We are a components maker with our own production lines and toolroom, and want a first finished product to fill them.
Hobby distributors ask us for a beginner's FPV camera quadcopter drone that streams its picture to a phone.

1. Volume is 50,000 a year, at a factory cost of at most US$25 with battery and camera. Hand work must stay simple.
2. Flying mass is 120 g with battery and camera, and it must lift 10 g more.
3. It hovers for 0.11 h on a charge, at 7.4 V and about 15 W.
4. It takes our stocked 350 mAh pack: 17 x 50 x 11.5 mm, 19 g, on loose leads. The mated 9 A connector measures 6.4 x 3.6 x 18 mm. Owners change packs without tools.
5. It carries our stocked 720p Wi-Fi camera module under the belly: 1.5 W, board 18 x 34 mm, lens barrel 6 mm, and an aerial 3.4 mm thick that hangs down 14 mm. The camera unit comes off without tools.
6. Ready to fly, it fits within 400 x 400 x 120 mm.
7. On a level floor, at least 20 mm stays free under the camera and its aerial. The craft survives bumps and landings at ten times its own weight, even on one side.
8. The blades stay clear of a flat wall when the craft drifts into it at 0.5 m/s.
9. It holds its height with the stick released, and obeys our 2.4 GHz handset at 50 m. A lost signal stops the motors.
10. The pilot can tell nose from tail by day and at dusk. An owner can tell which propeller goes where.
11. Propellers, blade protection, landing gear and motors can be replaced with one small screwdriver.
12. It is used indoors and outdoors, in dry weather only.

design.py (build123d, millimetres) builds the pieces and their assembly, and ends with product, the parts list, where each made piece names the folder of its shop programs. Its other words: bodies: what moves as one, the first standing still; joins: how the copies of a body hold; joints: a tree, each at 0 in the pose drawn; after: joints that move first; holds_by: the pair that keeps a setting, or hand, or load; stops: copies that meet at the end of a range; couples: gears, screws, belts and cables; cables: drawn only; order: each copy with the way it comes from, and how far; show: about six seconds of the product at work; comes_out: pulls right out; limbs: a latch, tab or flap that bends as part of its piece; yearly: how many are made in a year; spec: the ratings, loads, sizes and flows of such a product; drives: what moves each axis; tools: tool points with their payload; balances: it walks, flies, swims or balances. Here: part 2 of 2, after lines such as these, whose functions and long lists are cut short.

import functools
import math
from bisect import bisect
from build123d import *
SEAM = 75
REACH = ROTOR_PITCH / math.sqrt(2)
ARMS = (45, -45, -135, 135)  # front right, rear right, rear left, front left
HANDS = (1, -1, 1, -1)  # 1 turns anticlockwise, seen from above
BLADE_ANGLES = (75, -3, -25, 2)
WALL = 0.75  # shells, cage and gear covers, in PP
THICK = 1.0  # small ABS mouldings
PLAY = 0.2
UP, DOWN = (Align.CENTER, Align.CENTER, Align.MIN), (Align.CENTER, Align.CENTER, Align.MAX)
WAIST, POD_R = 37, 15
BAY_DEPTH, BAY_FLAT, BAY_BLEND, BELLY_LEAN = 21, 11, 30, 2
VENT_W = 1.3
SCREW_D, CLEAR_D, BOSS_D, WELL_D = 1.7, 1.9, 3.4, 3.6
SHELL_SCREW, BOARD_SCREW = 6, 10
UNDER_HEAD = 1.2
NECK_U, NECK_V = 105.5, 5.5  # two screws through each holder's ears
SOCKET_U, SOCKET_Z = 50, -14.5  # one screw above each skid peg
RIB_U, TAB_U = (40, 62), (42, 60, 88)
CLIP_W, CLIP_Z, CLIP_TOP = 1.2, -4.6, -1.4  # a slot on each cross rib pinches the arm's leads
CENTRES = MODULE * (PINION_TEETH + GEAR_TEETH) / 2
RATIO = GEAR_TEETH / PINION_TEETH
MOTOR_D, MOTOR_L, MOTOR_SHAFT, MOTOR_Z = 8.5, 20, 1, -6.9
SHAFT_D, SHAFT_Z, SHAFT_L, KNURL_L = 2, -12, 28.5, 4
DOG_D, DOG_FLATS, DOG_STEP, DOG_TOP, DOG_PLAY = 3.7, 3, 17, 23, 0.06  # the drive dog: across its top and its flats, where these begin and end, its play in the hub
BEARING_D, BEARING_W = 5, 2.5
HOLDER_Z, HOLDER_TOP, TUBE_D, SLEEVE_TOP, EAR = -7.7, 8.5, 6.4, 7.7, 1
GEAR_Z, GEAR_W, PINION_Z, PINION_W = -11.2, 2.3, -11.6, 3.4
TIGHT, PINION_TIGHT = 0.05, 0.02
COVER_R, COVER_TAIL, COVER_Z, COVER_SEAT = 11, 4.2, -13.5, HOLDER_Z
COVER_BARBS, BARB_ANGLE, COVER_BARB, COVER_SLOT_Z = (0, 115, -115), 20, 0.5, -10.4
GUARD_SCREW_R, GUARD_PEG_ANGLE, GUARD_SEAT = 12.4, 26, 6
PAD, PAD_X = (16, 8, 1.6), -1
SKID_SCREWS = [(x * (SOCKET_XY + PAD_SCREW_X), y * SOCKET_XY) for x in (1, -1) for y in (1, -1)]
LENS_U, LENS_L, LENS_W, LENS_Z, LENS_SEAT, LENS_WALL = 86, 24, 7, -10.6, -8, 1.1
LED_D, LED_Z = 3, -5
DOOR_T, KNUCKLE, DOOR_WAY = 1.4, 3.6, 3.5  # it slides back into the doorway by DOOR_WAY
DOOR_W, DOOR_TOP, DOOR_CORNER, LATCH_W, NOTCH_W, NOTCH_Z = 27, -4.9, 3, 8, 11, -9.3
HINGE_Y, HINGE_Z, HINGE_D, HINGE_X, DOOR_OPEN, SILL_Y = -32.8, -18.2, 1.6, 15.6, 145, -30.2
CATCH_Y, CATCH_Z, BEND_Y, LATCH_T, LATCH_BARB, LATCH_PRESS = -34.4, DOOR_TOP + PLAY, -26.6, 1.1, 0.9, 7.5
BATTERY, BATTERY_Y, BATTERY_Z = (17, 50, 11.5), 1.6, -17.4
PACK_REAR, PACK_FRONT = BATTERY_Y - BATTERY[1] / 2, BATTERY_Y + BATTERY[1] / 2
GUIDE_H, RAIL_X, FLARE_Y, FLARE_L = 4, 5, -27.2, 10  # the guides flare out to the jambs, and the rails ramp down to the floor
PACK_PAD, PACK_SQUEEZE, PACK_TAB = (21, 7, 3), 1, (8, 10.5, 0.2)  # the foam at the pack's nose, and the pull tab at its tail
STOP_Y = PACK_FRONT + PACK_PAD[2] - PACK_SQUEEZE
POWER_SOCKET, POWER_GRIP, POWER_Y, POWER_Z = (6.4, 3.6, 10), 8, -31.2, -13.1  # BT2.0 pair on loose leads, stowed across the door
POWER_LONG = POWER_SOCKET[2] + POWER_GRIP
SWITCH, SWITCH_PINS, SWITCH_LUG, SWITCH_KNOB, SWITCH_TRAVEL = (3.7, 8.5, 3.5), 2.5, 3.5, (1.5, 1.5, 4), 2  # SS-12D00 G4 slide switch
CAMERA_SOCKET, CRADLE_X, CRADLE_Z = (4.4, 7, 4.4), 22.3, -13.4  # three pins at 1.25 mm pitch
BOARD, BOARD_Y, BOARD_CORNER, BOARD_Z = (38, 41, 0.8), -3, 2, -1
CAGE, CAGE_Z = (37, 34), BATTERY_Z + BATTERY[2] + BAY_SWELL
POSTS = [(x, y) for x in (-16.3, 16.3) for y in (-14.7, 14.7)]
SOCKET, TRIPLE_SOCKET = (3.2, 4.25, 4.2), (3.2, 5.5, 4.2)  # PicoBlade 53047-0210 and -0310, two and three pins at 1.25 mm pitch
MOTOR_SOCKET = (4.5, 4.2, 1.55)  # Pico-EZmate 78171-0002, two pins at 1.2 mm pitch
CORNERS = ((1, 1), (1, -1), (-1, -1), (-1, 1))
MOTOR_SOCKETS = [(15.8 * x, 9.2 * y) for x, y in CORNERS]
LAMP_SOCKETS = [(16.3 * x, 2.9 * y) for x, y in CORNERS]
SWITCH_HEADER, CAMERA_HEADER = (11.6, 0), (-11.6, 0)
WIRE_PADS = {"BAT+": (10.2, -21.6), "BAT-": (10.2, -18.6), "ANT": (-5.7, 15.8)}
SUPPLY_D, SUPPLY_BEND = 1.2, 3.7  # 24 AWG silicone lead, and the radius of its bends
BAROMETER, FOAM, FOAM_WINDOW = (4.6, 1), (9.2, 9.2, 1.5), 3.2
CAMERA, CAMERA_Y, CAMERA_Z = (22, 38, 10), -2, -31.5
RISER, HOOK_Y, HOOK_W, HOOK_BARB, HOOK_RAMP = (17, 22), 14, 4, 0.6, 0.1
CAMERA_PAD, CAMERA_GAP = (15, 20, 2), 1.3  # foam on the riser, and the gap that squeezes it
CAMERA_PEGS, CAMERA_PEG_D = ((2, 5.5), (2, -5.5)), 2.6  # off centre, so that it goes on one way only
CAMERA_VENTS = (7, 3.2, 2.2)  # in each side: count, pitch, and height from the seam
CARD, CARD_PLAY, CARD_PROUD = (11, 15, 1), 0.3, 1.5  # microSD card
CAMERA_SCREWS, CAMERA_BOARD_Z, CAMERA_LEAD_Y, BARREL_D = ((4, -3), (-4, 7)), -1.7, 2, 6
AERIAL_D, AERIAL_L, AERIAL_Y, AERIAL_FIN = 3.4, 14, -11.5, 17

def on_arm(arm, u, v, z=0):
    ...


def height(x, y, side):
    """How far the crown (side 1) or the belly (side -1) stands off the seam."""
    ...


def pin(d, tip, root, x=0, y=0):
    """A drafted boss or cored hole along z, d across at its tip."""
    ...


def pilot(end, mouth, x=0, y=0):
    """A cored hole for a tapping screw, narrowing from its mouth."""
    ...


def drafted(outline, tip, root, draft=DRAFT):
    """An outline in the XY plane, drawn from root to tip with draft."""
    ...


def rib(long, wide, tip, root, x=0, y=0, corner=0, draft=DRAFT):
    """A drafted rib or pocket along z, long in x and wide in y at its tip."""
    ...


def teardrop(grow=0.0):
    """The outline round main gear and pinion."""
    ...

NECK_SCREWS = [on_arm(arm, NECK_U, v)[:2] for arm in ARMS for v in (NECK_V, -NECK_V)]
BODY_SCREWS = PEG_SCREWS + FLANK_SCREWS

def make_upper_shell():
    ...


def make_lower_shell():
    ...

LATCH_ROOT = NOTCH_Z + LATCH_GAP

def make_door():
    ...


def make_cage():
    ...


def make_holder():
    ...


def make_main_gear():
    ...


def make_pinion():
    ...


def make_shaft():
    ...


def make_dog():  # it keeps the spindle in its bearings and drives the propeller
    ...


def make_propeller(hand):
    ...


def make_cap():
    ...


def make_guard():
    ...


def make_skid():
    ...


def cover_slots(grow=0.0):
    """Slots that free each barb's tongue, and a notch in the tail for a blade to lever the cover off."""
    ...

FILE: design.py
def make_gear_cover():
    top = HOLDER_Z - 0.05
    with BuildPart() as barb:  # ramped both ways, so that it snaps in and out
        with BuildSketch(Plane.XZ.rotated((0, 0, -BARB_ANGLE / 2))):
            inner, tip = COVER_R - WALL, COVER_R + COVER_BARB
            Polygon((inner, top), (COVER_R, top), (tip, top + 0.4), (tip, top + 0.6), (COVER_R - 0.1, top + 1.7), (inner + 0.05, top + 1.7), align=None)
        revolve(axis=Axis.Z, revolution_arc=BARB_ANGLE)
    with BuildPart() as cover:
        add(drafted(teardrop(), COVER_Z, top, 1.5))
        fillet(cover.edges().group_by(Axis.Z)[0], 0.8)
        add(drafted(teardrop(-WALL), COVER_Z + WALL, top, 1.5), mode=Mode.SUBTRACT)
        add(cover_slots(), mode=Mode.SUBTRACT)
        for turn in COVER_BARBS:
            add(barb.part, rotation=(0, 0, turn))
        with Locations((0, 0, COVER_Z)):
            with PolarLocations(6, 5):
                Cylinder(1.7, 4, mode=Mode.SUBTRACT)
    return cover.part


LED_X = -LENS_L / 2 - WALL


def make_lens():
    top = LENS_SEAT + LENS_WALL
    with BuildPart() as lens:
        add(rib(LENS_L + TIGHT, LENS_W + TIGHT, LENS_Z, LENS_SEAT, corner=3))
        fillet(lens.edges().group_by(Axis.Z)[0], 1.2)
        add(rib(LENS_L + 2 * WALL, LENS_W + 2 * WALL, top, LENS_SEAT, corner=2))
        add(rib(LENS_L - 2 * LENS_WALL, LENS_W - 2 * LENS_WALL, LENS_Z + LENS_WALL, top + 1, corner=2), mode=Mode.SUBTRACT)
        with GridLocations(1, LENS_W - 0.2, 1, 2):  # two posts reach the upper shell, so that a finger can't push it in
            add(rib(1.5, LENS_WALL, height(LENS_U, 0, 1) - WALL - PLAY, top))
        add(rib(1.6, LED_D + 2.2, LED_Z + 0.3, top, LED_X + 0.85))  # the lamp's cradle
        with BuildSketch(Plane.YZ.offset(LED_X - 1)):
            with Locations((0, LED_Z + 2)):
                SlotCenterToCenter(4, LED_D + 0.06, rotation=90)
        extrude(amount=4, mode=Mode.SUBTRACT)
    return lens.part


def camera_room(way, wall):
    """The case above (1) or below (-1) its seam, set in by wall."""
    wide, long, high = CAMERA
    with BuildPart() as room:
        add(rib(wide - 0.4 - 2 * wall, long - 0.4 - 2 * wall, way * (high / 2 - wall), -way * wall, corner=3.2 - wall, draft=2))
        fillet(room.edges().group_by(Axis.Z)[-1 if way > 0 else 0], 2.4 - wall)
    return room.part


def camera_notches(grow=0.0):
    """In the seam: for the lens, the lead, which the two halves pinch, the memory card, and a row of vents in each side."""
    (wide, long, _), (count, pitch, high) = CAMERA, CAMERA_VENTS
    barrel = Solid.make_cylinder(BARREL_D / 2 + 0.1 + grow, 4, Plane((0, long / 2 - 2, 0), z_dir=(0, 1, 0)))
    slot = CARD[2] / 2 + CARD_PLAY + grow
    notches = [barrel, rib(4, 3.4 + 2 * grow, 0.27 + grow, -0.27 - grow, -wide / 2, CAMERA_LEAD_Y), rib(CARD[0] + 2 * (CARD_PLAY + grow), 4, slot, -slot, 0, -long / 2)]
    places = [(side * wide / 2, CAMERA_LEAD_Y + (k - count // 2) * pitch) for side in (1, -1) for k in range(count) if side > 0 or abs(k - count // 2) > 1]
    return notches + [rib(4, VENT_W + 2 * grow, way * (high + grow), 0, *at, draft=2) for at in places for way in (1, -1)]


def floor_vents():
    """Slots in the bottom half, under the radio and ahead of it."""
    floor = -CAMERA[2] / 2
    return [rib(long, VENT_W, floor + THICK + 0.3, floor - 1, x, y, draft=2) for x, long, rows in ((-4, 7, (-3.6, -0.7, 2.2)), (4, 7, (2.2, 5.1, 8)), (0, 15, (11.6, 14.5))) for y in rows]


def camera_half(way):
    with BuildPart() as half:
        add(camera_room(way, 0))
        add([camera_room(way, THICK), *camera_notches()], mode=Mode.SUBTRACT)
    return half.part


def hook_windows():
    return [rib(HOOK_W + 0.8, 1.3, CAMERA[2] / 2 + 0.5, 2, 0, way * (HOOK_Y + 1.05)) for way in (1, -1)]


def make_camera_top():
    roof, belly = CAMERA[2] / 2, -BAY_DEPTH - CAMERA_Z
    seat = belly - CAMERA_GAP
    with BuildPart() as peg:
        add(pin(CAMERA_PEG_D, belly + 2.4, seat - 0.2))
        chamfer(peg.edges().group_by(Axis.Z)[-1], 0.5)
    with BuildPart() as hook:  # the pad holds its ramped catch down on the belly's floor, and a firm pull frees it
        with BuildSketch(Plane.YZ):
            y, catch = HOOK_Y + THICK / 2, belly + WALL
            Polygon((y - 1, roof - 0.5), (y, roof - 0.5), (y + 0.03, catch), (y + HOOK_BARB, catch + HOOK_RAMP), (y + HOOK_BARB, catch + 0.5), (y - 0.2, catch + 1.8), (y - THICK + 0.05, catch + 1.8), align=None)
        extrude(amount=HOOK_W, both=True)
        add(rib(HOOK_W - 0.1, 50, 14, 3), mode=Mode.INTERSECT)
    with BuildPart() as top:
        add(camera_half(1))
        add(rib(*RISER, seat, roof - 0.4, corner=2, draft=2))
        add(rib(RISER[0] - 2 * THICK, RISER[1] - 2 * THICK, seat - THICK, roof - 1.5, corner=1.2, draft=2), mode=Mode.SUBTRACT)
        add([pin(BOSS_D, CAMERA_BOARD_Z + 0.8, seat - 0.5, *at) for at in CAMERA_SCREWS])
        add([pilot(seat - 2.5, CAMERA_BOARD_Z + 0.2, *at) for at in CAMERA_SCREWS], mode=Mode.SUBTRACT)
        with Locations(*CAMERA_PEGS):
            add(peg.part)
        add(hook_windows(), mode=Mode.SUBTRACT)
        with PolarLocations(0, 2):
            add(hook.part)
        with BuildSketch(Plane.XZ.offset(CAMERA[1] / 2 - 0.7)):  # the arch over the card slot
            with Locations((0, -3.6)):
                Circle(7.4)
                Circle(6.5, mode=Mode.SUBTRACT)
            with Locations((0, CARD[2] / 2 + CARD_PLAY - 9.9)):
                Rectangle(20, 20, mode=Mode.SUBTRACT)
        extrude(amount=1.3)
    return top.part


def make_camera_bottom():
    floor = -CAMERA[2] / 2
    with BuildPart() as bottom:
        add(camera_half(-1))
        with Locations((0, AERIAL_Y, floor + 0.3)):  # the aerial's root
            Cone(AERIAL_D / 2 + 1.2, 6.2, 3.8, align=DOWN)
        with BuildSketch(Plane.XZ.offset(-AERIAL_Y)):  # and its two fins
            Polygon((-AERIAL_FIN / 2, floor + 0.3), (-AERIAL_D / 2 - 0.9, floor - 3.3), (AERIAL_D / 2 + 0.9, floor - 3.3), (AERIAL_FIN / 2, floor + 0.3), align=None)
        extrude(amount=THICK / 2, both=True)
        with Locations((0, AERIAL_Y, floor + 1)):
            Cone(AERIAL_D / 2 + 0.7, 4.8, 3.6, align=DOWN, mode=Mode.SUBTRACT)
        add(pin(AERIAL_D + PLAY, floor - 4, floor, 0, AERIAL_Y), mode=Mode.SUBTRACT)
        add([pin(WELL_D + 1.6, CAMERA_BOARD_Z, floor + 0.5, *at) for at in CAMERA_SCREWS])
        add([pin(WELL_D - 0.2, CAMERA_BOARD_Z - 1, floor - 3, *at) + pin(CLEAR_D, CAMERA_BOARD_Z, floor, *at) for at in CAMERA_SCREWS], mode=Mode.SUBTRACT)
        add(floor_vents(), mode=Mode.SUBTRACT)
    return bottom.part


def make_board():
    with BuildPart() as board:
        with BuildSketch():
            with Locations((0, BOARD_Y)):
                RectangleRounded(*BOARD[:2], BOARD_CORNER)
            with Locations(*POSTS):
                Circle(1, mode=Mode.SUBTRACT)
        extrude(amount=BOARD[2])
    return board.part


def make_foam():  # a frame round the barometer, adhesive on both faces
    with BuildPart() as foam:
        with BuildSketch():
            RectangleRounded(*FOAM[:2], 0.5)
            RectangleRounded(FOAM_WINDOW, FOAM_WINDOW, 0.5, mode=Mode.SUBTRACT)
        extrude(amount=FOAM[2])
    return foam.part


def make_foam_lid():  # dry open-cell foam, clear of the barometer's port
    with BuildPart() as lid:
        with BuildSketch():
            RectangleRounded(*FOAM[:2], 0.5)
        extrude(amount=FOAM[2])
    return lid.part


def make_camera_pad():  # soft open-cell polyurethane, 10 to 15 kPa when squeezed by a third
    with BuildPart() as pad:
        with BuildSketch():
            RectangleRounded(*CAMERA_PAD[:2], 1)
            with Locations(*CAMERA_PEGS):
                Circle(CAMERA_PEG_D / 2 + PLAY, mode=Mode.SUBTRACT)
        extrude(amount=CAMERA_PAD[2])
    return pad.part


def make_battery_pad():  # the same soft foam as the camera's pad
    with BuildPart() as pad:
        with BuildSketch():
            RectangleRounded(*PACK_PAD[:2], 0.5)
        extrude(amount=PACK_PAD[2])
    return pad.part


# Bought parts
def make_screw(d, long):
    head, high = 1.9 * d, 0.83 * d
    with BuildPart() as screw:
        with BuildSketch(Plane.XZ):
            Polygon((0, -long), (0.15, -long), (d / 2, 0.8 * d - long), (d / 2, 0), (head / 2, 0), (head / 2, 0.55 * high), (0.34 * head, high), (0, high), align=None)
        revolve(axis=Axis.Z)
        with Locations((0, 0, high)):
            for turn in (0, 90):
                Box(d, d / 4, high, rotation=(0, 0, turn), mode=Mode.SUBTRACT)
    return screw.part


def make_ring(face, track, crest):
    """A bearing's ring, from the diameter of its seat to that of its track; the row of balls goes with the inner one."""
    with BuildPart() as ring:
        with BuildSketch(Plane.XZ):
            middle = BEARING_W / 2
            Polygon((face / 2, 0), (track / 2, 0), (track / 2, middle - 0.5), (crest / 2, middle), (track / 2, middle + 0.5), (track / 2, BEARING_W), (face / 2, BEARING_W), align=None)
        revolve(axis=Axis.Z)
    return ring.part


def make_motor():
    with BuildPart() as motor:
        Cylinder(MOTOR_D / 2, MOTOR_L, align=UP)
        chamfer(motor.edges().filter_by(GeomType.CIRCLE), 0.3)
        with Locations((0, 0, -0.6)):
            Cylinder(1.6, 0.6, align=UP)
            Cylinder(MOTOR_SHAFT / 2 + 0.02, MOTOR_L - 1, align=UP, mode=Mode.SUBTRACT)
        with Locations((0, 0, 2)):
            Cylinder(3.7, 14, align=UP, mode=Mode.SUBTRACT)
    return motor.part


def make_armature():
    with BuildPart() as armature:
        with Locations((0, 0, PINION_Z - MOTOR_Z)):
            Cylinder(MOTOR_SHAFT / 2, MOTOR_L + 2.8, align=UP)
        with Locations((0, 0, 2.1)):
            Cylinder(3.5, 13.8, align=UP)
    return armature.part


def make_led():
    with BuildPart() as led:
        Cylinder(LED_D / 2, 5.16, align=UP)
        fillet(led.edges().group_by(Axis.Z)[-1], 1.45)
        Cylinder(1.9, 1, align=UP)
        with Locations((0, 0, -2)):
            Box(3, 0.5, 4)
    return led.part


def make_battery():
    with BuildPart() as battery:
        Box(*BATTERY, align=UP)
        fillet(battery.edges(), 1.2)
    return battery.part


def make_pull_tab():
    with BuildPart() as tab:
        with Locations((0, -(BATTERY[1] + PACK_TAB[1]) / 2, 1.3)):
            Box(*PACK_TAB, align=UP)
    return tab.part


def make_socket(size, mouth, key=1.0):
    """A connector's shell, open at the top, with a key on its +x side."""
    with BuildPart() as socket:
        Box(*size, align=UP)
        with Locations((0, 0, size[2] - mouth[2])):
            Box(*mouth, align=UP, mode=Mode.SUBTRACT)
            with Locations((mouth[0] / 2, 0)):
                Box(2, key, mouth[2], align=UP, mode=Mode.SUBTRACT)
    return socket.part


def make_plug(mouth, grip, fit=0.04, key=1.0):
    with BuildPart() as plug:
        Box(mouth[0] + fit, mouth[1] + fit, mouth[2] + grip, align=UP)
        with Locations((mouth[0] / 2, 0)):
            Box(0.7, key - PLAY, mouth[2], align=UP)
    return plug.part


def make_battery_plug():
    with BuildPart() as plug:
        add(make_plug(POWER_MOUTH, 0, 0.03))
        with Locations((0, 0, POWER_MOUTH[2])):
            Box(*POWER_SOCKET[:2], POWER_GRIP, align=UP)
    return plug.part


def make_switch():
    with BuildPart() as switch:
        Box(*SWITCH, align=UP)
        Box(SWITCH_KNOB[0] + 0.1, SWITCH_KNOB[1] + SWITCH_TRAVEL, 1, align=UP, mode=Mode.SUBTRACT)
        with Locations((0, 0, 0.4)):
            Box(2.9, 4.5 + SWITCH_TRAVEL, 1.5, align=UP, mode=Mode.SUBTRACT)
        with Locations((0, 0, SWITCH[2])):
            with GridLocations(1, SWITCH_PINS, 1, 3):
                Box(0.3, 0.6, SWITCH_LUG, align=UP)
    return switch.part


def make_slider():
    with BuildPart() as slider:
        with Locations((0, 0, 0.45)):
            Box(2.8, 4.5, 1.4, align=UP)
            Box(*SWITCH_KNOB[:2], SWITCH_KNOB[2] + 0.45, align=DOWN)
    return slider.part


def make_camera_board():
    wide, long, _ = CAMERA
    with BuildPart() as unit:
        with BuildSketch(Plane.XY.offset(CAMERA_BOARD_Z)):
            RectangleRounded(wide - 4, long - 4, 2)
            with Locations(*CAMERA_SCREWS):
                Circle(1, mode=Mode.SUBTRACT)
        extrude(amount=0.8)
        with Locations((-3.3, 0.3, CAMERA_BOARD_Z + 0.8)):  # encoder and radio under a shield
            Box(10, 9, 1.6, align=UP)
        with Locations((0, CARD[1] - CARD_PROUD - long / 2, 0)):  # microSD holder, in line with the slot; the card's end stands out of the case
            with Locations((0, 0.5)):
                Box(CARD[0] + 1, 12, 1.8, align=(Align.CENTER, Align.MAX, Align.CENTER))
            Box(CARD[0] + PLAY, CARD[1], CARD[2] + PLAY, align=(Align.CENTER, Align.MAX, Align.CENTER), mode=Mode.SUBTRACT)
        with Locations((0, long / 2 - 5, 0)):  # sensor and lens holder
            Box(7.5, 6, 7)
    return unit.part


def make_camera_lens():
    with BuildPart() as lens:
        Cylinder(BARREL_D / 2, 2.3, align=UP)
        with Locations((0, 0, 2.3)):
            Cylinder(BARREL_D / 2 + 1, 2.2, align=UP)
        chamfer(lens.edges().group_by(Axis.Z)[-1], 0.4)
        with Locations((0, 0, 3.7)):
            Cone(1, 2.6, 0.8, align=UP, mode=Mode.SUBTRACT)
    return lens.part


def make_aerial():
    with BuildPart() as aerial:
        Cylinder(AERIAL_D / 2, AERIAL_L, align=DOWN)
        fillet(aerial.edges().group_by(Axis.Z)[0], 1.3)
    return aerial.part


BODY = Pos(0, 0, SEAM)
PODS = [BODY * Rot(0, 0, arm) * Pos(REACH, 0, 0) for arm in ARMS]
ROTORS = [pod * Rot(0, 0, angle - arm) for pod, arm, angle in zip(PODS, ARMS, BLADE_ANGLES)]
MOTORS = [pod * Pos(-CENTRES, 0, 0) for pod in PODS]
PINIONS = [motor * Rot(0, 0, -RATIO * (angle - arm)) for motor, arm, angle in zip(MOTORS, ARMS, BLADE_ANGLES)]
LENSES = [BODY * Rot(0, 0, arm) * Pos(LENS_U, 0, 0) for arm in ARMS]
LAMPS = [lens * Pos(LED_X - 1, 0, LED_Z) * Rot(0, 90, 0) * Rot(0, 0, 90) for lens in LENSES]
BEARINGS = (HOLDER_Z, HOLDER_TOP - BEARING_W)
ON_BOARD = BODY * Pos(0, 0, BOARD_Z + BOARD[2])
CASE = BODY * Pos(0, CAMERA_Y, CAMERA_Z)
FROM_BELOW = Rot(180, 0, 0)
MOUTH, MOTOR_MOUTH, POWER_MOUTH, CAMERA_MOUTH, MOTOR_KEY = (2.3, 3.4, 3.2), (3.7, 3.2, 1.2), (5.2, 2.5, 4.5), (2.3, 4.4, 3.2), 2.4
POWER = BODY * Plane((POWER_LONG / 2, POWER_Y, POWER_Z), x_dir=(0, 1, 0), z_dir=(-1, 0, 0)).location
MOTOR_PORTS = [ON_BOARD * Pos(at) * Rot(0, 0, 90 - 90 * side) for at, (side, _) in zip(MOTOR_SOCKETS, CORNERS)]
CLOCKWISE, ANTICLOCKWISE = ([k for k in range(4) if HANDS[k] == hand] for hand in (1, -1))  # the motors, seen from above: each turns against its rotor
CAMERA_PORT = BODY * Pos(-CRADLE_X, 0, CRADLE_Z + CAMERA_SOCKET[2]) * FROM_BELOW

if __name__ == "__main__":
    propeller_a, propeller_b, cap, guard, skid = make_propeller(-1), make_propeller(1), make_cap(), make_guard(), make_skid()
    holder, gear, pinion, shaft, dog, cover, lens = make_holder(), make_main_gear(), make_pinion(), make_shaft(), make_dog(), make_gear_cover(), make_lens()
    motor, armature, led = make_motor(), make_armature(), make_led()
    inner_ring, outer_ring = make_ring(SHAFT_D, 3.7, 4.4), make_ring(BEARING_D, 3.76, 4.46)
    socket, plug = make_socket(SOCKET, MOUTH), make_plug(MOUTH, 1.2)
    motor_socket, motor_plug = make_socket(MOTOR_SOCKET, MOTOR_MOUTH, MOTOR_KEY), make_plug(MOTOR_MOUTH, 0.1, key=MOTOR_KEY)
    shell_screw, board_screw = (make_screw(SCREW_D, long) for long in (SHELL_SCREW, BOARD_SCREW))
    assembly = Compound(children=[
        BODY * make_lower_shell(),  # Lower shell-1
        BODY * make_upper_shell(),  # Upper shell-1
        BODY * make_door(),  # Battery door-1
        BODY * make_cage(),  # Battery cage-1
        ROTORS[0] * propeller_b,  # Red propeller B-1
        ROTORS[1] * propeller_a,  # Black propeller A-1
        ROTORS[2] * propeller_b,  # Black propeller B-1
        ROTORS[3] * propeller_a,  # Red propeller A-1
        *[ROTORS[k] * cap for k in (0, 3)],  # Red cap
        *[ROTORS[k] * cap for k in (1, 2)],  # Black cap
        *[pod * guard for pod in PODS],  # Guard
        *[Rot(0, 0, turn) * skid for turn in (0, 180)],  # Skid
        *[pod * cover for pod in PODS],  # Gear cover
        *[pod * holder for pod in PODS],  # Motor holder
        *[rotor * gear for rotor in ROTORS],  # Main gear
        *[rotor * shaft for rotor in ROTORS],  # Rotor shaft
        *[rotor * dog for rotor in ROTORS],  # Drive dog
        *[place * pinion for place in PINIONS],  # Pinion
        *[MOTORS[k] * Pos(0, 0, MOTOR_Z) * motor for k in CLOCKWISE],  # Motor
        *[MOTORS[k] * Pos(0, 0, MOTOR_Z) * motor for k in ANTICLOCKWISE],  # Reverse motor
        *[PINIONS[k] * Pos(0, 0, MOTOR_Z) * armature for k in CLOCKWISE],  # Motor armature
        *[PINIONS[k] * Pos(0, 0, MOTOR_Z) * armature for k in ANTICLOCKWISE],  # Reverse motor armature
        *[pod * Pos(0, 0, z) * outer_ring for pod in PODS for z in BEARINGS],  # Bearing outer ring
        *[pod * Pos(0, 0, z) * inner_ring for pod in PODS for z in BEARINGS],  # Bearing inner ring
        *[place * lens for place in LENSES],  # Lamp lens
        *[LAMPS[k] * led for k in (0, 3)],  # Red LED
        *[LAMPS[k] * led for k in (1, 2)],  # Green LED
        BODY * Pos(0, 0, BOARD_Z) * make_board(),  # Main board-1
        ON_BOARD * Pos(BAROMETER) * make_foam(),  # Sensor foam-1
        ON_BOARD * Pos(*BAROMETER, FOAM[2]) * make_foam_lid(),  # Sensor lid-1
        *[ON_BOARD * Pos(at) * socket for at in [*LAMP_SOCKETS, SWITCH_HEADER]],  # Board socket
        *[ON_BOARD * Pos(*at, SOCKET[2] - MOUTH[2]) * plug for at in [*LAMP_SOCKETS, SWITCH_HEADER]],  # Lead plug
        *[port * motor_socket for port in MOTOR_PORTS],  # Motor socket
        *[port * Pos(0, 0, MOTOR_SOCKET[2] - MOTOR_MOUTH[2]) * motor_plug for port in MOTOR_PORTS],  # Motor plug
        ON_BOARD * Pos(CAMERA_HEADER) * make_socket(TRIPLE_SOCKET, CAMERA_MOUTH),  # Camera header-1
        ON_BOARD * Pos(*CAMERA_HEADER, TRIPLE_SOCKET[2] - CAMERA_MOUTH[2]) * make_plug(CAMERA_MOUTH, 1.2),  # Camera link plug-1
        BODY * Pos(0, STOP_Y, BATTERY_Z + PACK_PAD[1] / 2) * Rot(90, 0, 0) * make_battery_pad(),  # Battery pad-1
        BODY * Pos(0, BATTERY_Y, BATTERY_Z) * make_battery(),  # Battery-1
        BODY * Pos(0, BATTERY_Y, BATTERY_Z) * make_pull_tab(),  # Pull tab-1
        POWER * make_socket(POWER_SOCKET, POWER_MOUTH),  # Battery socket-1
        POWER * Pos(0, 0, POWER_SOCKET[2] - POWER_MOUTH[2]) * make_battery_plug(),  # Battery plug-1
        BODY * Pos(CRADLE_X, 0, CRADLE_Z) * make_switch(),  # Power switch-1
        BODY * Pos(CRADLE_X, SWITCH_TRAVEL / 2, CRADLE_Z) * make_slider(),  # Switch slider-1
        CAMERA_PORT * make_socket(CAMERA_SOCKET, CAMERA_MOUTH),  # Camera socket-1
        CAMERA_PORT * Pos(0, 0, CAMERA_SOCKET[2] - CAMERA_MOUTH[2]) * make_plug(CAMERA_MOUTH, 4.5),  # Camera plug-1
        CASE * make_camera_top(),  # Camera top-1
        BODY * Pos(0, CAMERA_Y, -BAY_DEPTH - CAMERA_GAP) * make_camera_pad(),  # Camera pad-1
        CASE * make_camera_bottom(),  # Camera bottom-1
        CASE * make_camera_board(),  # Camera board-1
        CASE * Pos(0, CAMERA[1] / 2 - 2, 0) * Rot(-90, 0, 0) * make_camera_lens(),  # Camera lens-1
        CASE * Pos(0, AERIAL_Y, CAMERA_BOARD_Z) * make_aerial(),  # Camera aerial-1
        *[BODY * Pos(*at, -EAR - UNDER_HEAD) * FROM_BELOW * shell_screw for at in NECK_SCREWS],  # Shell screw
        *[BODY * Pos(*at, -UNDER_HEAD) * FROM_BELOW * shell_screw for at in BODY_SCREWS],  # Shell screw
        *[CASE * Pos(*at, CAMERA_BOARD_Z - 1) * FROM_BELOW * shell_screw for at in CAMERA_SCREWS],  # Camera screw
        *[pod * Pos(GUARD_SCREW_R, 0, GUARD_SEAT) * shell_screw for pod in PODS],  # Guard screw
        *[BODY * Pos(*at, SOCKET_Z - PAD[2] + 0.04) * FROM_BELOW * shell_screw for at in SKID_SCREWS],  # Skid screw
        *[ON_BOARD * Pos(at) * board_screw for at in POSTS],  # Board screw
        *[rotor * Pos(0, 0, DOG_TOP + UNDER_HEAD) * shell_screw for rotor in ROTORS],  # Propeller screw
    ])


def moulded(folder, material, finish):
    return {"folder": folder, "material": material, "finish": finish}


def bought(name, finish, grams, **more):
    return {"bought": name, "finish": finish, "grams": grams, **more}


def copies(name, count):
    return [f"{name}-{k}" for k in range(1, count + 1)]


BLACK, RED = "#17171a plastic", "#e0301e plastic"
MOTOR = "coreless DC motor 8520, clockwise from its lead end, red and blue leads, 7.4 V 1 A, 2.1 A stalled, 37000 rpm, 1 mN m, knurled shaft"
REVERSE_MOTOR = "coreless DC motor 8520, anticlockwise from its lead end, white and black leads, 7.4 V 1 A, 2.1 A stalled, 37000 rpm, 1 mN m, knurled shaft"
BEARING = "ball bearing MR52ZZ 2 x 5 x 2.5"
SLIDE_SWITCH = "slide switch SS-12D00 G4 50 V 0.5 A"
CAMERA_UNIT = "720p Wi-Fi camera module 7.4 V 1.5 W with lens and aerial"
PIECES = {
    "Lower shell": moulded("lower_shell", "PP", BLACK),
    "Upper shell": moulded("upper_shell", "PP", BLACK),
    "Battery door": moulded("battery_door", "ABS", BLACK),
    "Battery cage": moulded("battery_cage", "PP", BLACK),
    "Red propeller A": moulded("propeller_a", "PP", RED),
    "Black propeller A": moulded("propeller_a", "PP", BLACK),
    "Red propeller B": moulded("propeller_b", "PP", RED),
    "Black propeller B": moulded("propeller_b", "PP", BLACK),
    "Red cap": moulded("cap", "PP", RED),
    "Black cap": moulded("cap", "PP", BLACK),
    "Guard": moulded("guard", "PP", BLACK),
    "Skid": moulded("skid", "PP", BLACK),
    "Gear cover": moulded("gear_cover", "PP", BLACK),
    "Motor holder": moulded("motor_holder", "PA6", BLACK),
    "Main gear": moulded("main_gear", "acetal (POM)", "white plastic"),
    "Drive dog": moulded("drive_dog", "acetal (POM)", BLACK),
    "Pinion": moulded("pinion", "PA6", "white plastic"),
    "Lamp lens": moulded("lamp_lens", "PC", "clear"),
    "Camera top": moulded("camera_top", "ABS", BLACK),
    "Camera bottom": moulded("camera_bottom", "ABS", BLACK),
    "Rotor shaft": {"folder": "rotor_shaft", "material": "stainless steel 304", "finish": "stainless steel"},
    "Main board": {"folder": "main_board", "material": "FR4", "finish": "red plastic"},
    "Sensor foam": {"folder": "sensor_foam", "material": "foam", "finish": "dark grey foam"},
    "Sensor lid": {"folder": "sensor_lid", "material": "foam", "finish": "dark grey foam"},
    "Camera pad": {"folder": "camera_pad", "material": "foam", "finish": "black foam"},
    "Battery pad": {"folder": "battery_pad", "material": "foam", "finish": "black foam"},
    "Motor": bought(MOTOR, "nickel", 4.1, material="steel"),
    "Motor armature": bought(MOTOR, "copper", 0.8, material="steel"),
    "Reverse motor": bought(REVERSE_MOTOR, "nickel", 4.1, material="steel"),
    "Reverse motor armature": bought(REVERSE_MOTOR, "copper", 0.8, material="steel"),
    "Bearing outer ring": bought(BEARING, "steel", 0.11, material="steel"),
    "Bearing inner ring": bought(BEARING, "steel", 0.08, material="steel"),
    "Red LED": bought("LED 3", RED, 0.08),
    "Green LED": bought("LED 3", "green plastic", 0.08),
    "Board socket": bought("PicoBlade 53047-0210 socket, 2 pins 1.25 mm, 1 A", "white plastic", 0.05),
    "Lead plug": bought("PicoBlade 51021-0200 plug, 2 pins 1.25 mm, 1 A", "white plastic", 0.04),
    "Motor socket": bought("Pico-EZmate 78171-0002 socket, 2 pins 1.2 mm, 3 A", BLACK, 0.04),
    "Motor plug": bought("Pico-EZmate 78172-0002 plug, 2 pins 1.2 mm, 3 A", BLACK, 0.03),
    "Camera header": bought("PicoBlade 53047-0310 socket, 3 pins 1.25 mm, 1 A", "white plastic", 0.07),
    "Camera link plug": bought("PicoBlade 51021-0300 plug, 3 pins 1.25 mm, 1 A", "white plastic", 0.06),
    "Battery": bought("lithium-polymer battery 7.4 V 350 mAh 25C with protection circuit and thermistor, in shrink sleeve", "#2a2a2e plastic", 19),
    "Pull tab": bought("polyester pull tape 8 x 0.2, self-adhesive", "white plastic", 0.03, material="PET", flexible=True),
    "Battery socket": bought("BT2.0 battery socket, 2 pins, 9 A, 15 A peak", "white plastic", 0.3, material="PA6"),
    "Battery plug": bought("BT2.0 battery plug, 2 pins, 9 A, 15 A peak", "white plastic", 0.25, material="PA6"),
    "Power switch": bought(SLIDE_SWITCH, "steel", 0.25),
    "Switch slider": bought(SLIDE_SWITCH, BLACK, 0.03),
    "Camera socket": bought("panel socket, 3 pins 1.25 mm, 1 A", "white plastic", 0.15),
    "Camera plug": bought("PicoBlade 51021-0300 plug, 3 pins 1.25 mm, 1 A", "white plastic", 0.06),
    "Camera board": bought(CAMERA_UNIT, "#1c2a22 plastic", 3),
    "Camera lens": bought(CAMERA_UNIT, BLACK, 0.4),

    "Camera aerial": bought(CAMERA_UNIT, BLACK, 0.3),
    "Shell screw": {"bought": f"TAPPING {SCREW_D}x{SHELL_SCREW}", "finish": "blackened steel"},
    "Camera screw": {"bought": f"TAPPING {SCREW_D}x{SHELL_SCREW}", "finish": "blackened steel"},
    "Guard screw": {"bought": f"TAPPING {SCREW_D}x{SHELL_SCREW}", "finish": "blackened steel"},
    "Skid screw": {"bought": f"TAPPING {SCREW_D}x{SHELL_SCREW}", "finish": "blackened steel"},
    "Board screw": {"bought": f"TAPPING {SCREW_D}x{BOARD_SCREW}", "finish": "zinc steel"},
    "Propeller screw": {"bought": f"TAPPING {SCREW_D}x{SHELL_SCREW}", "finish": "blackened steel"},
}
ROTOR_NAMES = ("front right", "rear right", "rear left", "front left")
PROPELLERS = ("Red propeller B-1", "Black propeller A-1", "Black propeller B-1", "Red propeller A-1")
CAPS = ("Red cap-1", "Black cap-1", "Black cap-2", "Red cap-2")
LEDS = ("Red LED-1", "Green LED-1", "Green LED-2", "Red LED-2")
CANS = ("Motor-1", "Reverse motor-1", "Motor-2", "Reverse motor-2")
ARMATURES = ("Motor armature-1", "Reverse motor armature-1", "Motor armature-2", "Reverse motor armature-2")
HEADERS = (*copies("Board socket", 5), *copies("Motor socket", 4), "Camera header-1")
PLUGS = (*copies("Lead plug", 5), *copies("Motor plug", 4), "Camera link plug-1")
ABOVE, BELOW = [0, 0, 1], [0, 0, -1]


def spot(x, y, z):
    return [x, y, SEAM + z]


def lead(d, colour, *points):
    """A wire through points with their directions, on the frame unless a point names its body."""
    return {"d": d, "finish": f"{colour} plastic", "through": [[body[0] if body else "frame", spot(*at), list(way)] for at, way, *body in points]}


PLUG_Z = BOARD_Z + BOARD[2] + SOCKET[2] + 1.2


def arm_leads(k):
    """Two motor leads and two lamp leads, through the arm's clips and round its boss to their plugs."""
    arm, flank, motor_u, top = ARMS[k], -CORNERS[k][0] * CORNERS[k][1], REACH - CENTRES, MOTOR_Z + MOTOR_L
    at, inward = lambda u, v, z: on_arm(arm, u, flank * v, z), on_arm(arm, -1, 0)
    (sx, sy), (mx, my), (lx, ly) = CORNERS[k], MOTOR_SOCKETS[k], LAMP_SOCKETS[k]

    def clipped(v, z):
        return [(at(RIB_U[1], v, z), inward), (at(SOCKET_U, 4.4 + v, z), inward), (at(RIB_U[0], v, z), inward)]

    leads = []
    for v, colour, wire in zip((0.6, -0.6), ("red", "blue") if HANDS[k] > 0 else ("black", "white"), ("red", "black")):
        bow = [(at(motor_u - 2.1, v, top), ABOVE), (at(motor_u - 3.9, v, top + 1.8), inward), (at(motor_u - 5.7, v, top), BELOW), (at(motor_u - 5.7, v, 7), BELOW), (at(NECK_U, v, 1.5), inward), (at(LENS_U, v / 2, -1.5), inward)]
        port = [((sx * (23.5 + v), sy * 17, 0), (0, -sy, 0.1)), ((mx + sx * MOTOR_SOCKET[0] / 2, my - sy * v, BOARD_Z + BOARD[2] + 1), (-sx, 0, 0))]
        leads.append(lead(0.6, colour, *bow, *clipped(v / 2 - math.copysign(0.02, v), CLIP_Z + 1.2), *port))
        port = [((sx * (20 + v), sy * 15, 7.5), (-0.4 * sx, -sy, 0.3)), ((lx, ly - sy * v, PLUG_Z), BELOW)]
        leads.append(lead(0.45, wire, (at(LENS_U + LED_X - 5, 2 * v, LED_Z), inward), *clipped(0.4 * v, CLIP_Z + 0.4), *port))
    return leads


def supply_leads():
    """The pack's lead and the board's, each 50 to 60 mm long: with the connector stowed they lie in a loop beside the pack."""
    end, sill, turn, bend, apart = POWER_LONG / 2, BATTERY_Z + GUIDE_H + 0.7, -10, SUPPLY_BEND, SUPPLY_D + 0.05
    leads = []
    for k, colour, pad in ((1, "red", "BAT+"), (0, "black", "BAT-")):
        wide, x, (pad_x, pad_y) = end + bend + k * SUPPLY_D, 11.2 + k * apart, WIRE_PADS[pad]
        for side, body, high in ((1, "supply socket", CAGE_Z - PLAY - bend), (-1, "supply plug", CAGE_Z - 0.8)):
            out = [((side * end, POWER_Y + 1.2 - 2.4 * k, POWER_Z), (side, 0, 0), body), ((side * wide, POWER_Y + 1.2 + bend + k / 2, sill), (0, 1, 0)), ((side * (wide + x) / 2, FLARE_Y + 7, sill), (0, 1, 0))]
            loop = [((side * x, turn, high - 2 * bend), (0, 1, 0)), ((side * x, turn + bend, high - bend), ABOVE), ((side * x, turn, high), (0, -1, 0))]
            to_board = [((pad_x + k * apart, pad_y + bend, high), (-k * apart / bend, -1, 0)), *(((pad_x, pad_y, z), ABOVE) for z in (CAGE_Z - PLAY, BOARD_Z))]
            level = high - 3 + k * apart
            to_pack = [((-wide, PACK_REAR, level), (0, -1, 0)), ((bend - wide, PACK_REAR - bend, level), (1, 0, 0)), ((2 * bend - wide, PACK_REAR, level), (0, 1, 0), "battery")]
            leads.append(lead(SUPPLY_D, colour, *out, *loop, *(to_board if side > 0 else to_pack)))
    return leads


def signal_leads():
    """From the switch and the camera's socket, round the cage's wings to their plugs on the board; the camera's own lead; and the receiver's aerial."""
    lug, back, over = CRADLE_Z + SWITCH[2] + SWITCH_LUG - 1, CRADLE_Z + CAMERA_SOCKET[2], PLUG_Z + 3.5
    leads = []
    for y, pin_y in ((0, 0.6), (-SWITCH_PINS, -0.6)):
        leads.append(lead(0.45, "white", ((CRADLE_X, y, lug), (-1, 0, 0)), ((20.2, y - 2, lug), (0, -1, 0)), ((20.2, pin_y - 5.6, -3), ABOVE), ((20.2, pin_y - 4, 4), (0, 0.4, 1)), ((15.5, pin_y, over), (-1, 0, 0)), ((SWITCH_HEADER[0], pin_y, PLUG_Z), BELOW)))
    for y, colour in ((-1.25, "red"), (0, "black"), (1.25, "yellow")):
        leads.append(lead(0.6, colour, ((-CRADLE_X, y, back), ABOVE), ((-21.2 + y / 2, y - 2.4, back + 2.4), (0, -1, 0)), ((-21.2 + y / 2, y / 2 - 5.8, -3), ABOVE), ((-20.6, y - 4, 4), (0, 0.4, 1)), ((-15.5, y, over), (1, 0, 0)), ((CAMERA_HEADER[0], y, PLUG_Z), BELOW)))
        out = CAMERA_Y + CAMERA_LEAD_Y + 0.8 * y
        leads.append(lead(0.6, colour, ((-8.3, out, CAMERA_Z), (-1, 0, 0)), ((-11.5, out, CAMERA_Z), (-1, 0, 0)), ((-16.5, (out + y) / 2, CAMERA_Z + 5), (-1, 0, 1.2)), ((-CRADLE_X, y, CRADLE_Z - 4.5), ABOVE)))
    x, y = WIRE_PADS["ANT"]
    return leads + [lead(0.6, "grey", ((x, y, BOARD_Z + BOARD[2]), ABOVE), ((x + 3, y + 4, 5), (1, 1, 0)), ((x + 28, y + 9, 5), (1, 0.2, 0)))]


def put(names, way, travel):
    return {"put": [names] if isinstance(names, str) else list(names), "from": list(way), "travel": travel}


def drive_steps(n):
    """Bearings, geared shaft, drive dog and motor go into holder n."""
    lower, upper = ([f"Bearing {ring} ring-{2 * n - k}" for ring in ("outer", "inner")] for k in (1, 0))
    return [
        {"group": f"spindle {n}", "steps": [{"put": [f"Rotor shaft-{n}"]}, put(f"Main gear-{n}", BELOW, 8)]},
        {"group": f"motor {n}", "steps": [{"put": [CANS[n - 1], ARMATURES[n - 1]]}, put(f"Pinion-{n}", BELOW, 6)]},
        {"group": f"drive {n}", "steps": [{"put": [f"Motor holder-{n}"]}, put(lower, BELOW, 5), put(upper, ABOVE, 5), put(f"@spindle {n}", BELOW, 30), put(f"Drive dog-{n}", ABOVE, 10), put(f"@motor {n}", ABOVE, 24)]},
        put(f"@drive {n}", ABOVE, 25),
    ]


FOUR = list(zip(range(1, 5), ROTOR_NAMES, ARMS, HANDS))
ROTOR_BODIES = {f"{name} rotor": [PROPELLERS[n - 1], CAPS[n - 1], f"Rotor shaft-{n}", f"Drive dog-{n}", f"Main gear-{n}", f"Propeller screw-{n}", f"Bearing inner ring-{2 * n - 1}", f"Bearing inner ring-{2 * n}"] for n, name, *_ in FOUR}
OPENED = {"latch": LATCH_PRESS, "door": DOOR_OPEN}
product = {
    "name": "FPV camera quadcopter",
    "yearly": 50000,
    "pieces": PIECES,
    "bodies": {
        "frame": ["Lower shell-1"],
        **ROTOR_BODIES,
        **{f"{name} motor": [ARMATURES[n - 1], f"Pinion-{n}"] for n, name, *_ in FOUR},
        "door": ["Battery door-1"],
        "battery": ["Battery-1", "Pull tab-1"],
        "supply socket": ["Battery socket-1"],
        "supply plug": ["Battery plug-1"],
        "slider": ["Switch slider-1"],
    },
    "joins": [
        *([f"Bearing outer ring-{k}", f"Motor holder-{(k + 1) // 2}", "press"] for k in range(1, 9)),
        *([f"{hub}-{n}", f"Rotor shaft-{n}", "press"] for n in range(1, 5) for hub in ("Main gear", "Drive dog")),
        *([pinion, armature, "press"] for pinion, armature in zip(copies("Pinion", 4), ARMATURES)),
        *([can, holder, "press"] for can, holder in zip(CANS, copies("Motor holder", 4))),
        *([cap, propeller, "press"] for cap, propeller in zip(CAPS, PROPELLERS)),
        *([lens, "Lower shell-1", "press"] for lens in copies("Lamp lens", 4)),
        *([led, lens, "glue"] for led, lens in zip(LEDS, copies("Lamp lens", 4))),
        *([cover, "Lower shell-1", "snap"] for cover in copies("Gear cover", 4)),
        *([socket, "Main board-1", "solder"] for socket in HEADERS),
        *([plug, socket, "press"] for plug, socket in zip(PLUGS, HEADERS)),  # these and the camera's plug hold by their friction locks and pull out by hand
        ["Sensor foam-1", "Main board-1", "glue"],
        ["Sensor lid-1", "Sensor foam-1", "glue"],
        ["Pull tab-1", "Battery-1", "glue"],  # its end runs on under the sleeve
        ["Camera pad-1", "Camera top-1", "glue"],
        ["Camera top-1", "Lower shell-1", "snap"],
        ["Camera plug-1", "Camera socket-1", "press"],
        ["Camera lens-1", "Camera board-1", "glue"],  # sold screwed into its holder, focused and locked with glue; the thread is left out
        ["Camera aerial-1", "Camera board-1", "solder"],
    ],
    "joints": [
        *({"name": f"{name} rotor", "type": "hinge", "on": "frame", "moves": f"{name} rotor", "at": on_arm(arm, REACH, 0, SEAM), "axis": [0, 0, hand]} for _, name, arm, hand in FOUR),
        *({"name": f"{name} motor", "type": "hinge", "on": "frame", "moves": f"{name} motor", "at": on_arm(arm, REACH - CENTRES, 0, SEAM), "axis": [0, 0, hand]} for _, name, arm, hand in FOUR),
        {"name": "door", "type": "hinge", "on": "frame", "moves": "door", "at": spot(0, HINGE_Y, HINGE_Z), "axis": [1, 0, 0], "range": [0, DOOR_OPEN], "after": {"latch": LATCH_PRESS}, "holds_by": ["Battery door-1", "Lower shell-1"]},
        {"name": "supply socket", "type": "slide", "on": "door", "moves": "supply socket", "at": spot(0, POWER_Y, POWER_Z), "axis": [0, 1, 0], "range": [0, 20], "after": OPENED, "comes_out": True, "holds_by": ["Battery socket-1", "Battery door-1"]},  # it swings out with the door and lifts out of the forks
        {"name": "supply plug", "type": "slide", "on": "supply socket", "moves": "supply plug", "at": spot(0, POWER_Y, POWER_Z), "axis": [-1, 0, 0], "range": [0, 10], "after": {**OPENED, "supply socket": 20}, "comes_out": True, "holds_by": ["Battery plug-1", "Battery socket-1"]},
        {"name": "battery", "type": "slide", "on": "frame", "moves": "battery", "at": spot(0, BATTERY_Y, BATTERY_Z), "axis": [0, -1, 0], "range": [0, 70], "after": OPENED, "comes_out": True},
        {"name": "power switch", "type": "slide", "on": "frame", "moves": "slider", "at": spot(CRADLE_X, 0, CRADLE_Z), "axis": [0, -1, 0], "range": [0, SWITCH_TRAVEL], "holds_by": ["Switch slider-1", "Power switch-1"]},  # slid back, it joins the middle and rear lugs: on
    ],
    "limbs": [{"name": "latch", "of": "Battery door-1", "box": [[-LATCH_W / 2 - 0.6, -WAIST - 1, LATCH_ROOT - 0.3], [LATCH_W / 2 + 0.6, BEND_Y - 0.2, 0]], "at": spot(0, BEND_Y, LATCH_ROOT + LATCH_T / 2), "axis": [1, 0, 0], "range": [0, LATCH_PRESS]}],
    "stops": [
        {"joint": "door", "at": 0, "between": ["Battery door-1", "Battery cage-1"]},
        {"joint": "door", "at": DOOR_OPEN, "between": ["Battery door-1", "Lower shell-1"]},
        {"joint": "battery", "at": 0, "between": ["Battery-1", "Battery pad-1"]},
        {"joint": "supply socket", "at": 0, "between": ["Battery socket-1", "Battery door-1"]},
        {"joint": "supply plug", "at": 0, "between": ["Battery plug-1", "Battery socket-1"]},
        *({"joint": "power switch", "at": at, "between": ["Switch slider-1", "Power switch-1"]} for at in (0, SWITCH_TRAVEL)),
    ],
    "couples": [{"follows": f"{name} motor", "drive": f"{name} rotor", "ratio": -RATIO, "between": [f"Pinion-{n}", f"Main gear-{n}"]} for n, name, *_ in FOUR],
    "drives": [{"joint": f"{name} rotor", "by": [CANS[n - 1], ARMATURES[n - 1]], "rated": 0.0038, "peak": 0.0062, "speed": 31800, "brake": False} for n, name, *_ in FOUR],
    "tools": [{"on": "Camera lens-1", "at": spot(0, CAMERA_Y + CAMERA[1] / 2 + 2.5, CAMERA_Z), "payload_kg": 0.01}],
    "balances": True,
    # The pack's own protection circuit is the fuse: it cuts a short, overcharge and deep discharge. The pack is charged outside the craft.
    # Rail VBAT, 7.4 V, 4.4 A at full throttle, 9 A for a moment with all four motors at rest: pack, BT2.0 pair (9 A, 15 A peak),
    #   24 AWG leads to the pads BAT+ and BAT-, main transistor Q6 (12 A).
    #   Motors 1 to 4, 1 A running and 2.4 A stalled on a full pack: low-side transistors Q1 to Q4 (17 A) with freewheel diodes,
    #     sockets J1 to J4 (3 A), 28 AWG pairs. Each has a shunt, R21 to R24, on an analogue input of its own: the processor ramps
    #     the start, holds each motor to 1.3 A, and stops all four when one stays at that limit for 0.2 s, as a blocked rotor does.
    #     Red and white leads are plus and lie on pin 1, VBAT; blue and black ones lie on pin 2, the transistor.
    #   Lamps, 10 mA each: transistor Q5, a resistor each, sockets J5 to J8, 32 AWG pairs.
    #   Camera, 0.2 A: socket J10, three leads to the belly socket, then the camera's own lead.
    # Rail +3V3, 0.05 A: regulator U5 on VBAT, for processor, gyro, barometer and radio, all on the board; quarter-wave wire aerial on ANT, its far end free.
    # Stop: the slide switch, on socket J11, works the gate of Q6, which cuts the whole supply; resistors pull the four motor gates low when the processor lets go. No brakes or encoders.
    "cables": [*(cable for k in range(4) for cable in arm_leads(k)), *supply_leads(), *signal_leads()],
    "order": [
        {"put": ["Lower shell-1"]},
        put(copies("Lamp lens", 4), ABOVE, 15),
        put(LEDS, ABOVE, 12),
        # The connector is stowed in the door's forks, and the pack slid in, last of all and with the door open; both are listed early
        {"group": "supply", "steps": [{"put": ["Battery socket-1"]}, put("Battery plug-1", (-1, 0, 0), 8)]},
        {"group": "door", "steps": [{"put": ["Battery door-1"]}, put("@supply", (0, 1, 0), 14)]},
        {"put": ["@door"], "path": [[0, DOOR_WAY / 2, 0], [0, DOOR_WAY / 2, 0.6], [0, 0, 25]]},
        put(["Power switch-1", "Switch slider-1"], ABOVE, 22),
        put("Camera socket-1", ABOVE, 18),
        put("Battery pad-1", ABOVE, 18),
        {"group": "pack", "steps": [{"put": ["Battery-1"]}, put("Pull tab-1", (0, -1, 0), 4)]},
        put("@pack", ABOVE, 20),
        put("Battery cage-1", ABOVE, 22),
        *(step for n in range(1, 5) for step in drive_steps(n)),
        # The supply lead and the aerial are soldered to the board on the bench; the lead is pressed into the cage's forks, and all others plug in from above.
        {"group": "board", "steps": [{"put": ["Main board-1"]}, put(HEADERS, ABOVE, 5), put("Sensor foam-1", ABOVE, 5), put("Sensor lid-1", ABOVE, 5)]},
        put("@board", ABOVE, 10),
        put(copies("Board screw", 4), ABOVE, 14),
        put(PLUGS, ABOVE, 8),
        put("Upper shell-1", ABOVE, 26),
        put(copies("Shell screw", len(NECK_SCREWS + BODY_SCREWS)), BELOW, 25),
        put(copies("Gear cover", 4), BELOW, 8),
        put(copies("Skid", 2), BELOW, 12),
        put(copies("Skid screw", 4), BELOW, 12),
        put(copies("Guard", 4), ABOVE, 25),
        put(copies("Guard screw", 4), ABOVE, 12),
        put(PROPELLERS, ABOVE, 18),
        put(copies("Propeller screw", 4), ABOVE, 12),
        put(CAPS, ABOVE, 6),
        {"group": "camera", "steps": [{"put": ["Camera bottom-1"]}, put(["Camera board-1", "Camera lens-1", "Camera aerial-1"], ABOVE, 20), put("Camera top-1", ABOVE, 8), put(copies("Camera screw", 2), BELOW, 12), put("Camera pad-1", ABOVE, 6)]},
        put("@camera", BELOW, 8),
        put("Camera plug-1", BELOW, 12),
    ],
    "show": [
        {"move": {"power switch": SWITCH_TRAVEL}, "seconds": 0.5},
        {"light": True, "seconds": 0.5},
        {"move": {f"{name} rotor": 540 for name in ROTOR_NAMES}, "seconds": 1.5},
        {"move": {f"{name} rotor": 3600 for name in ROTOR_NAMES}, "seconds": 3.5, "steady": True},
    ],
    "spec": {"grams": 120, "volts": 7.4, "watts": 15, "run_hours": 0.11},
}
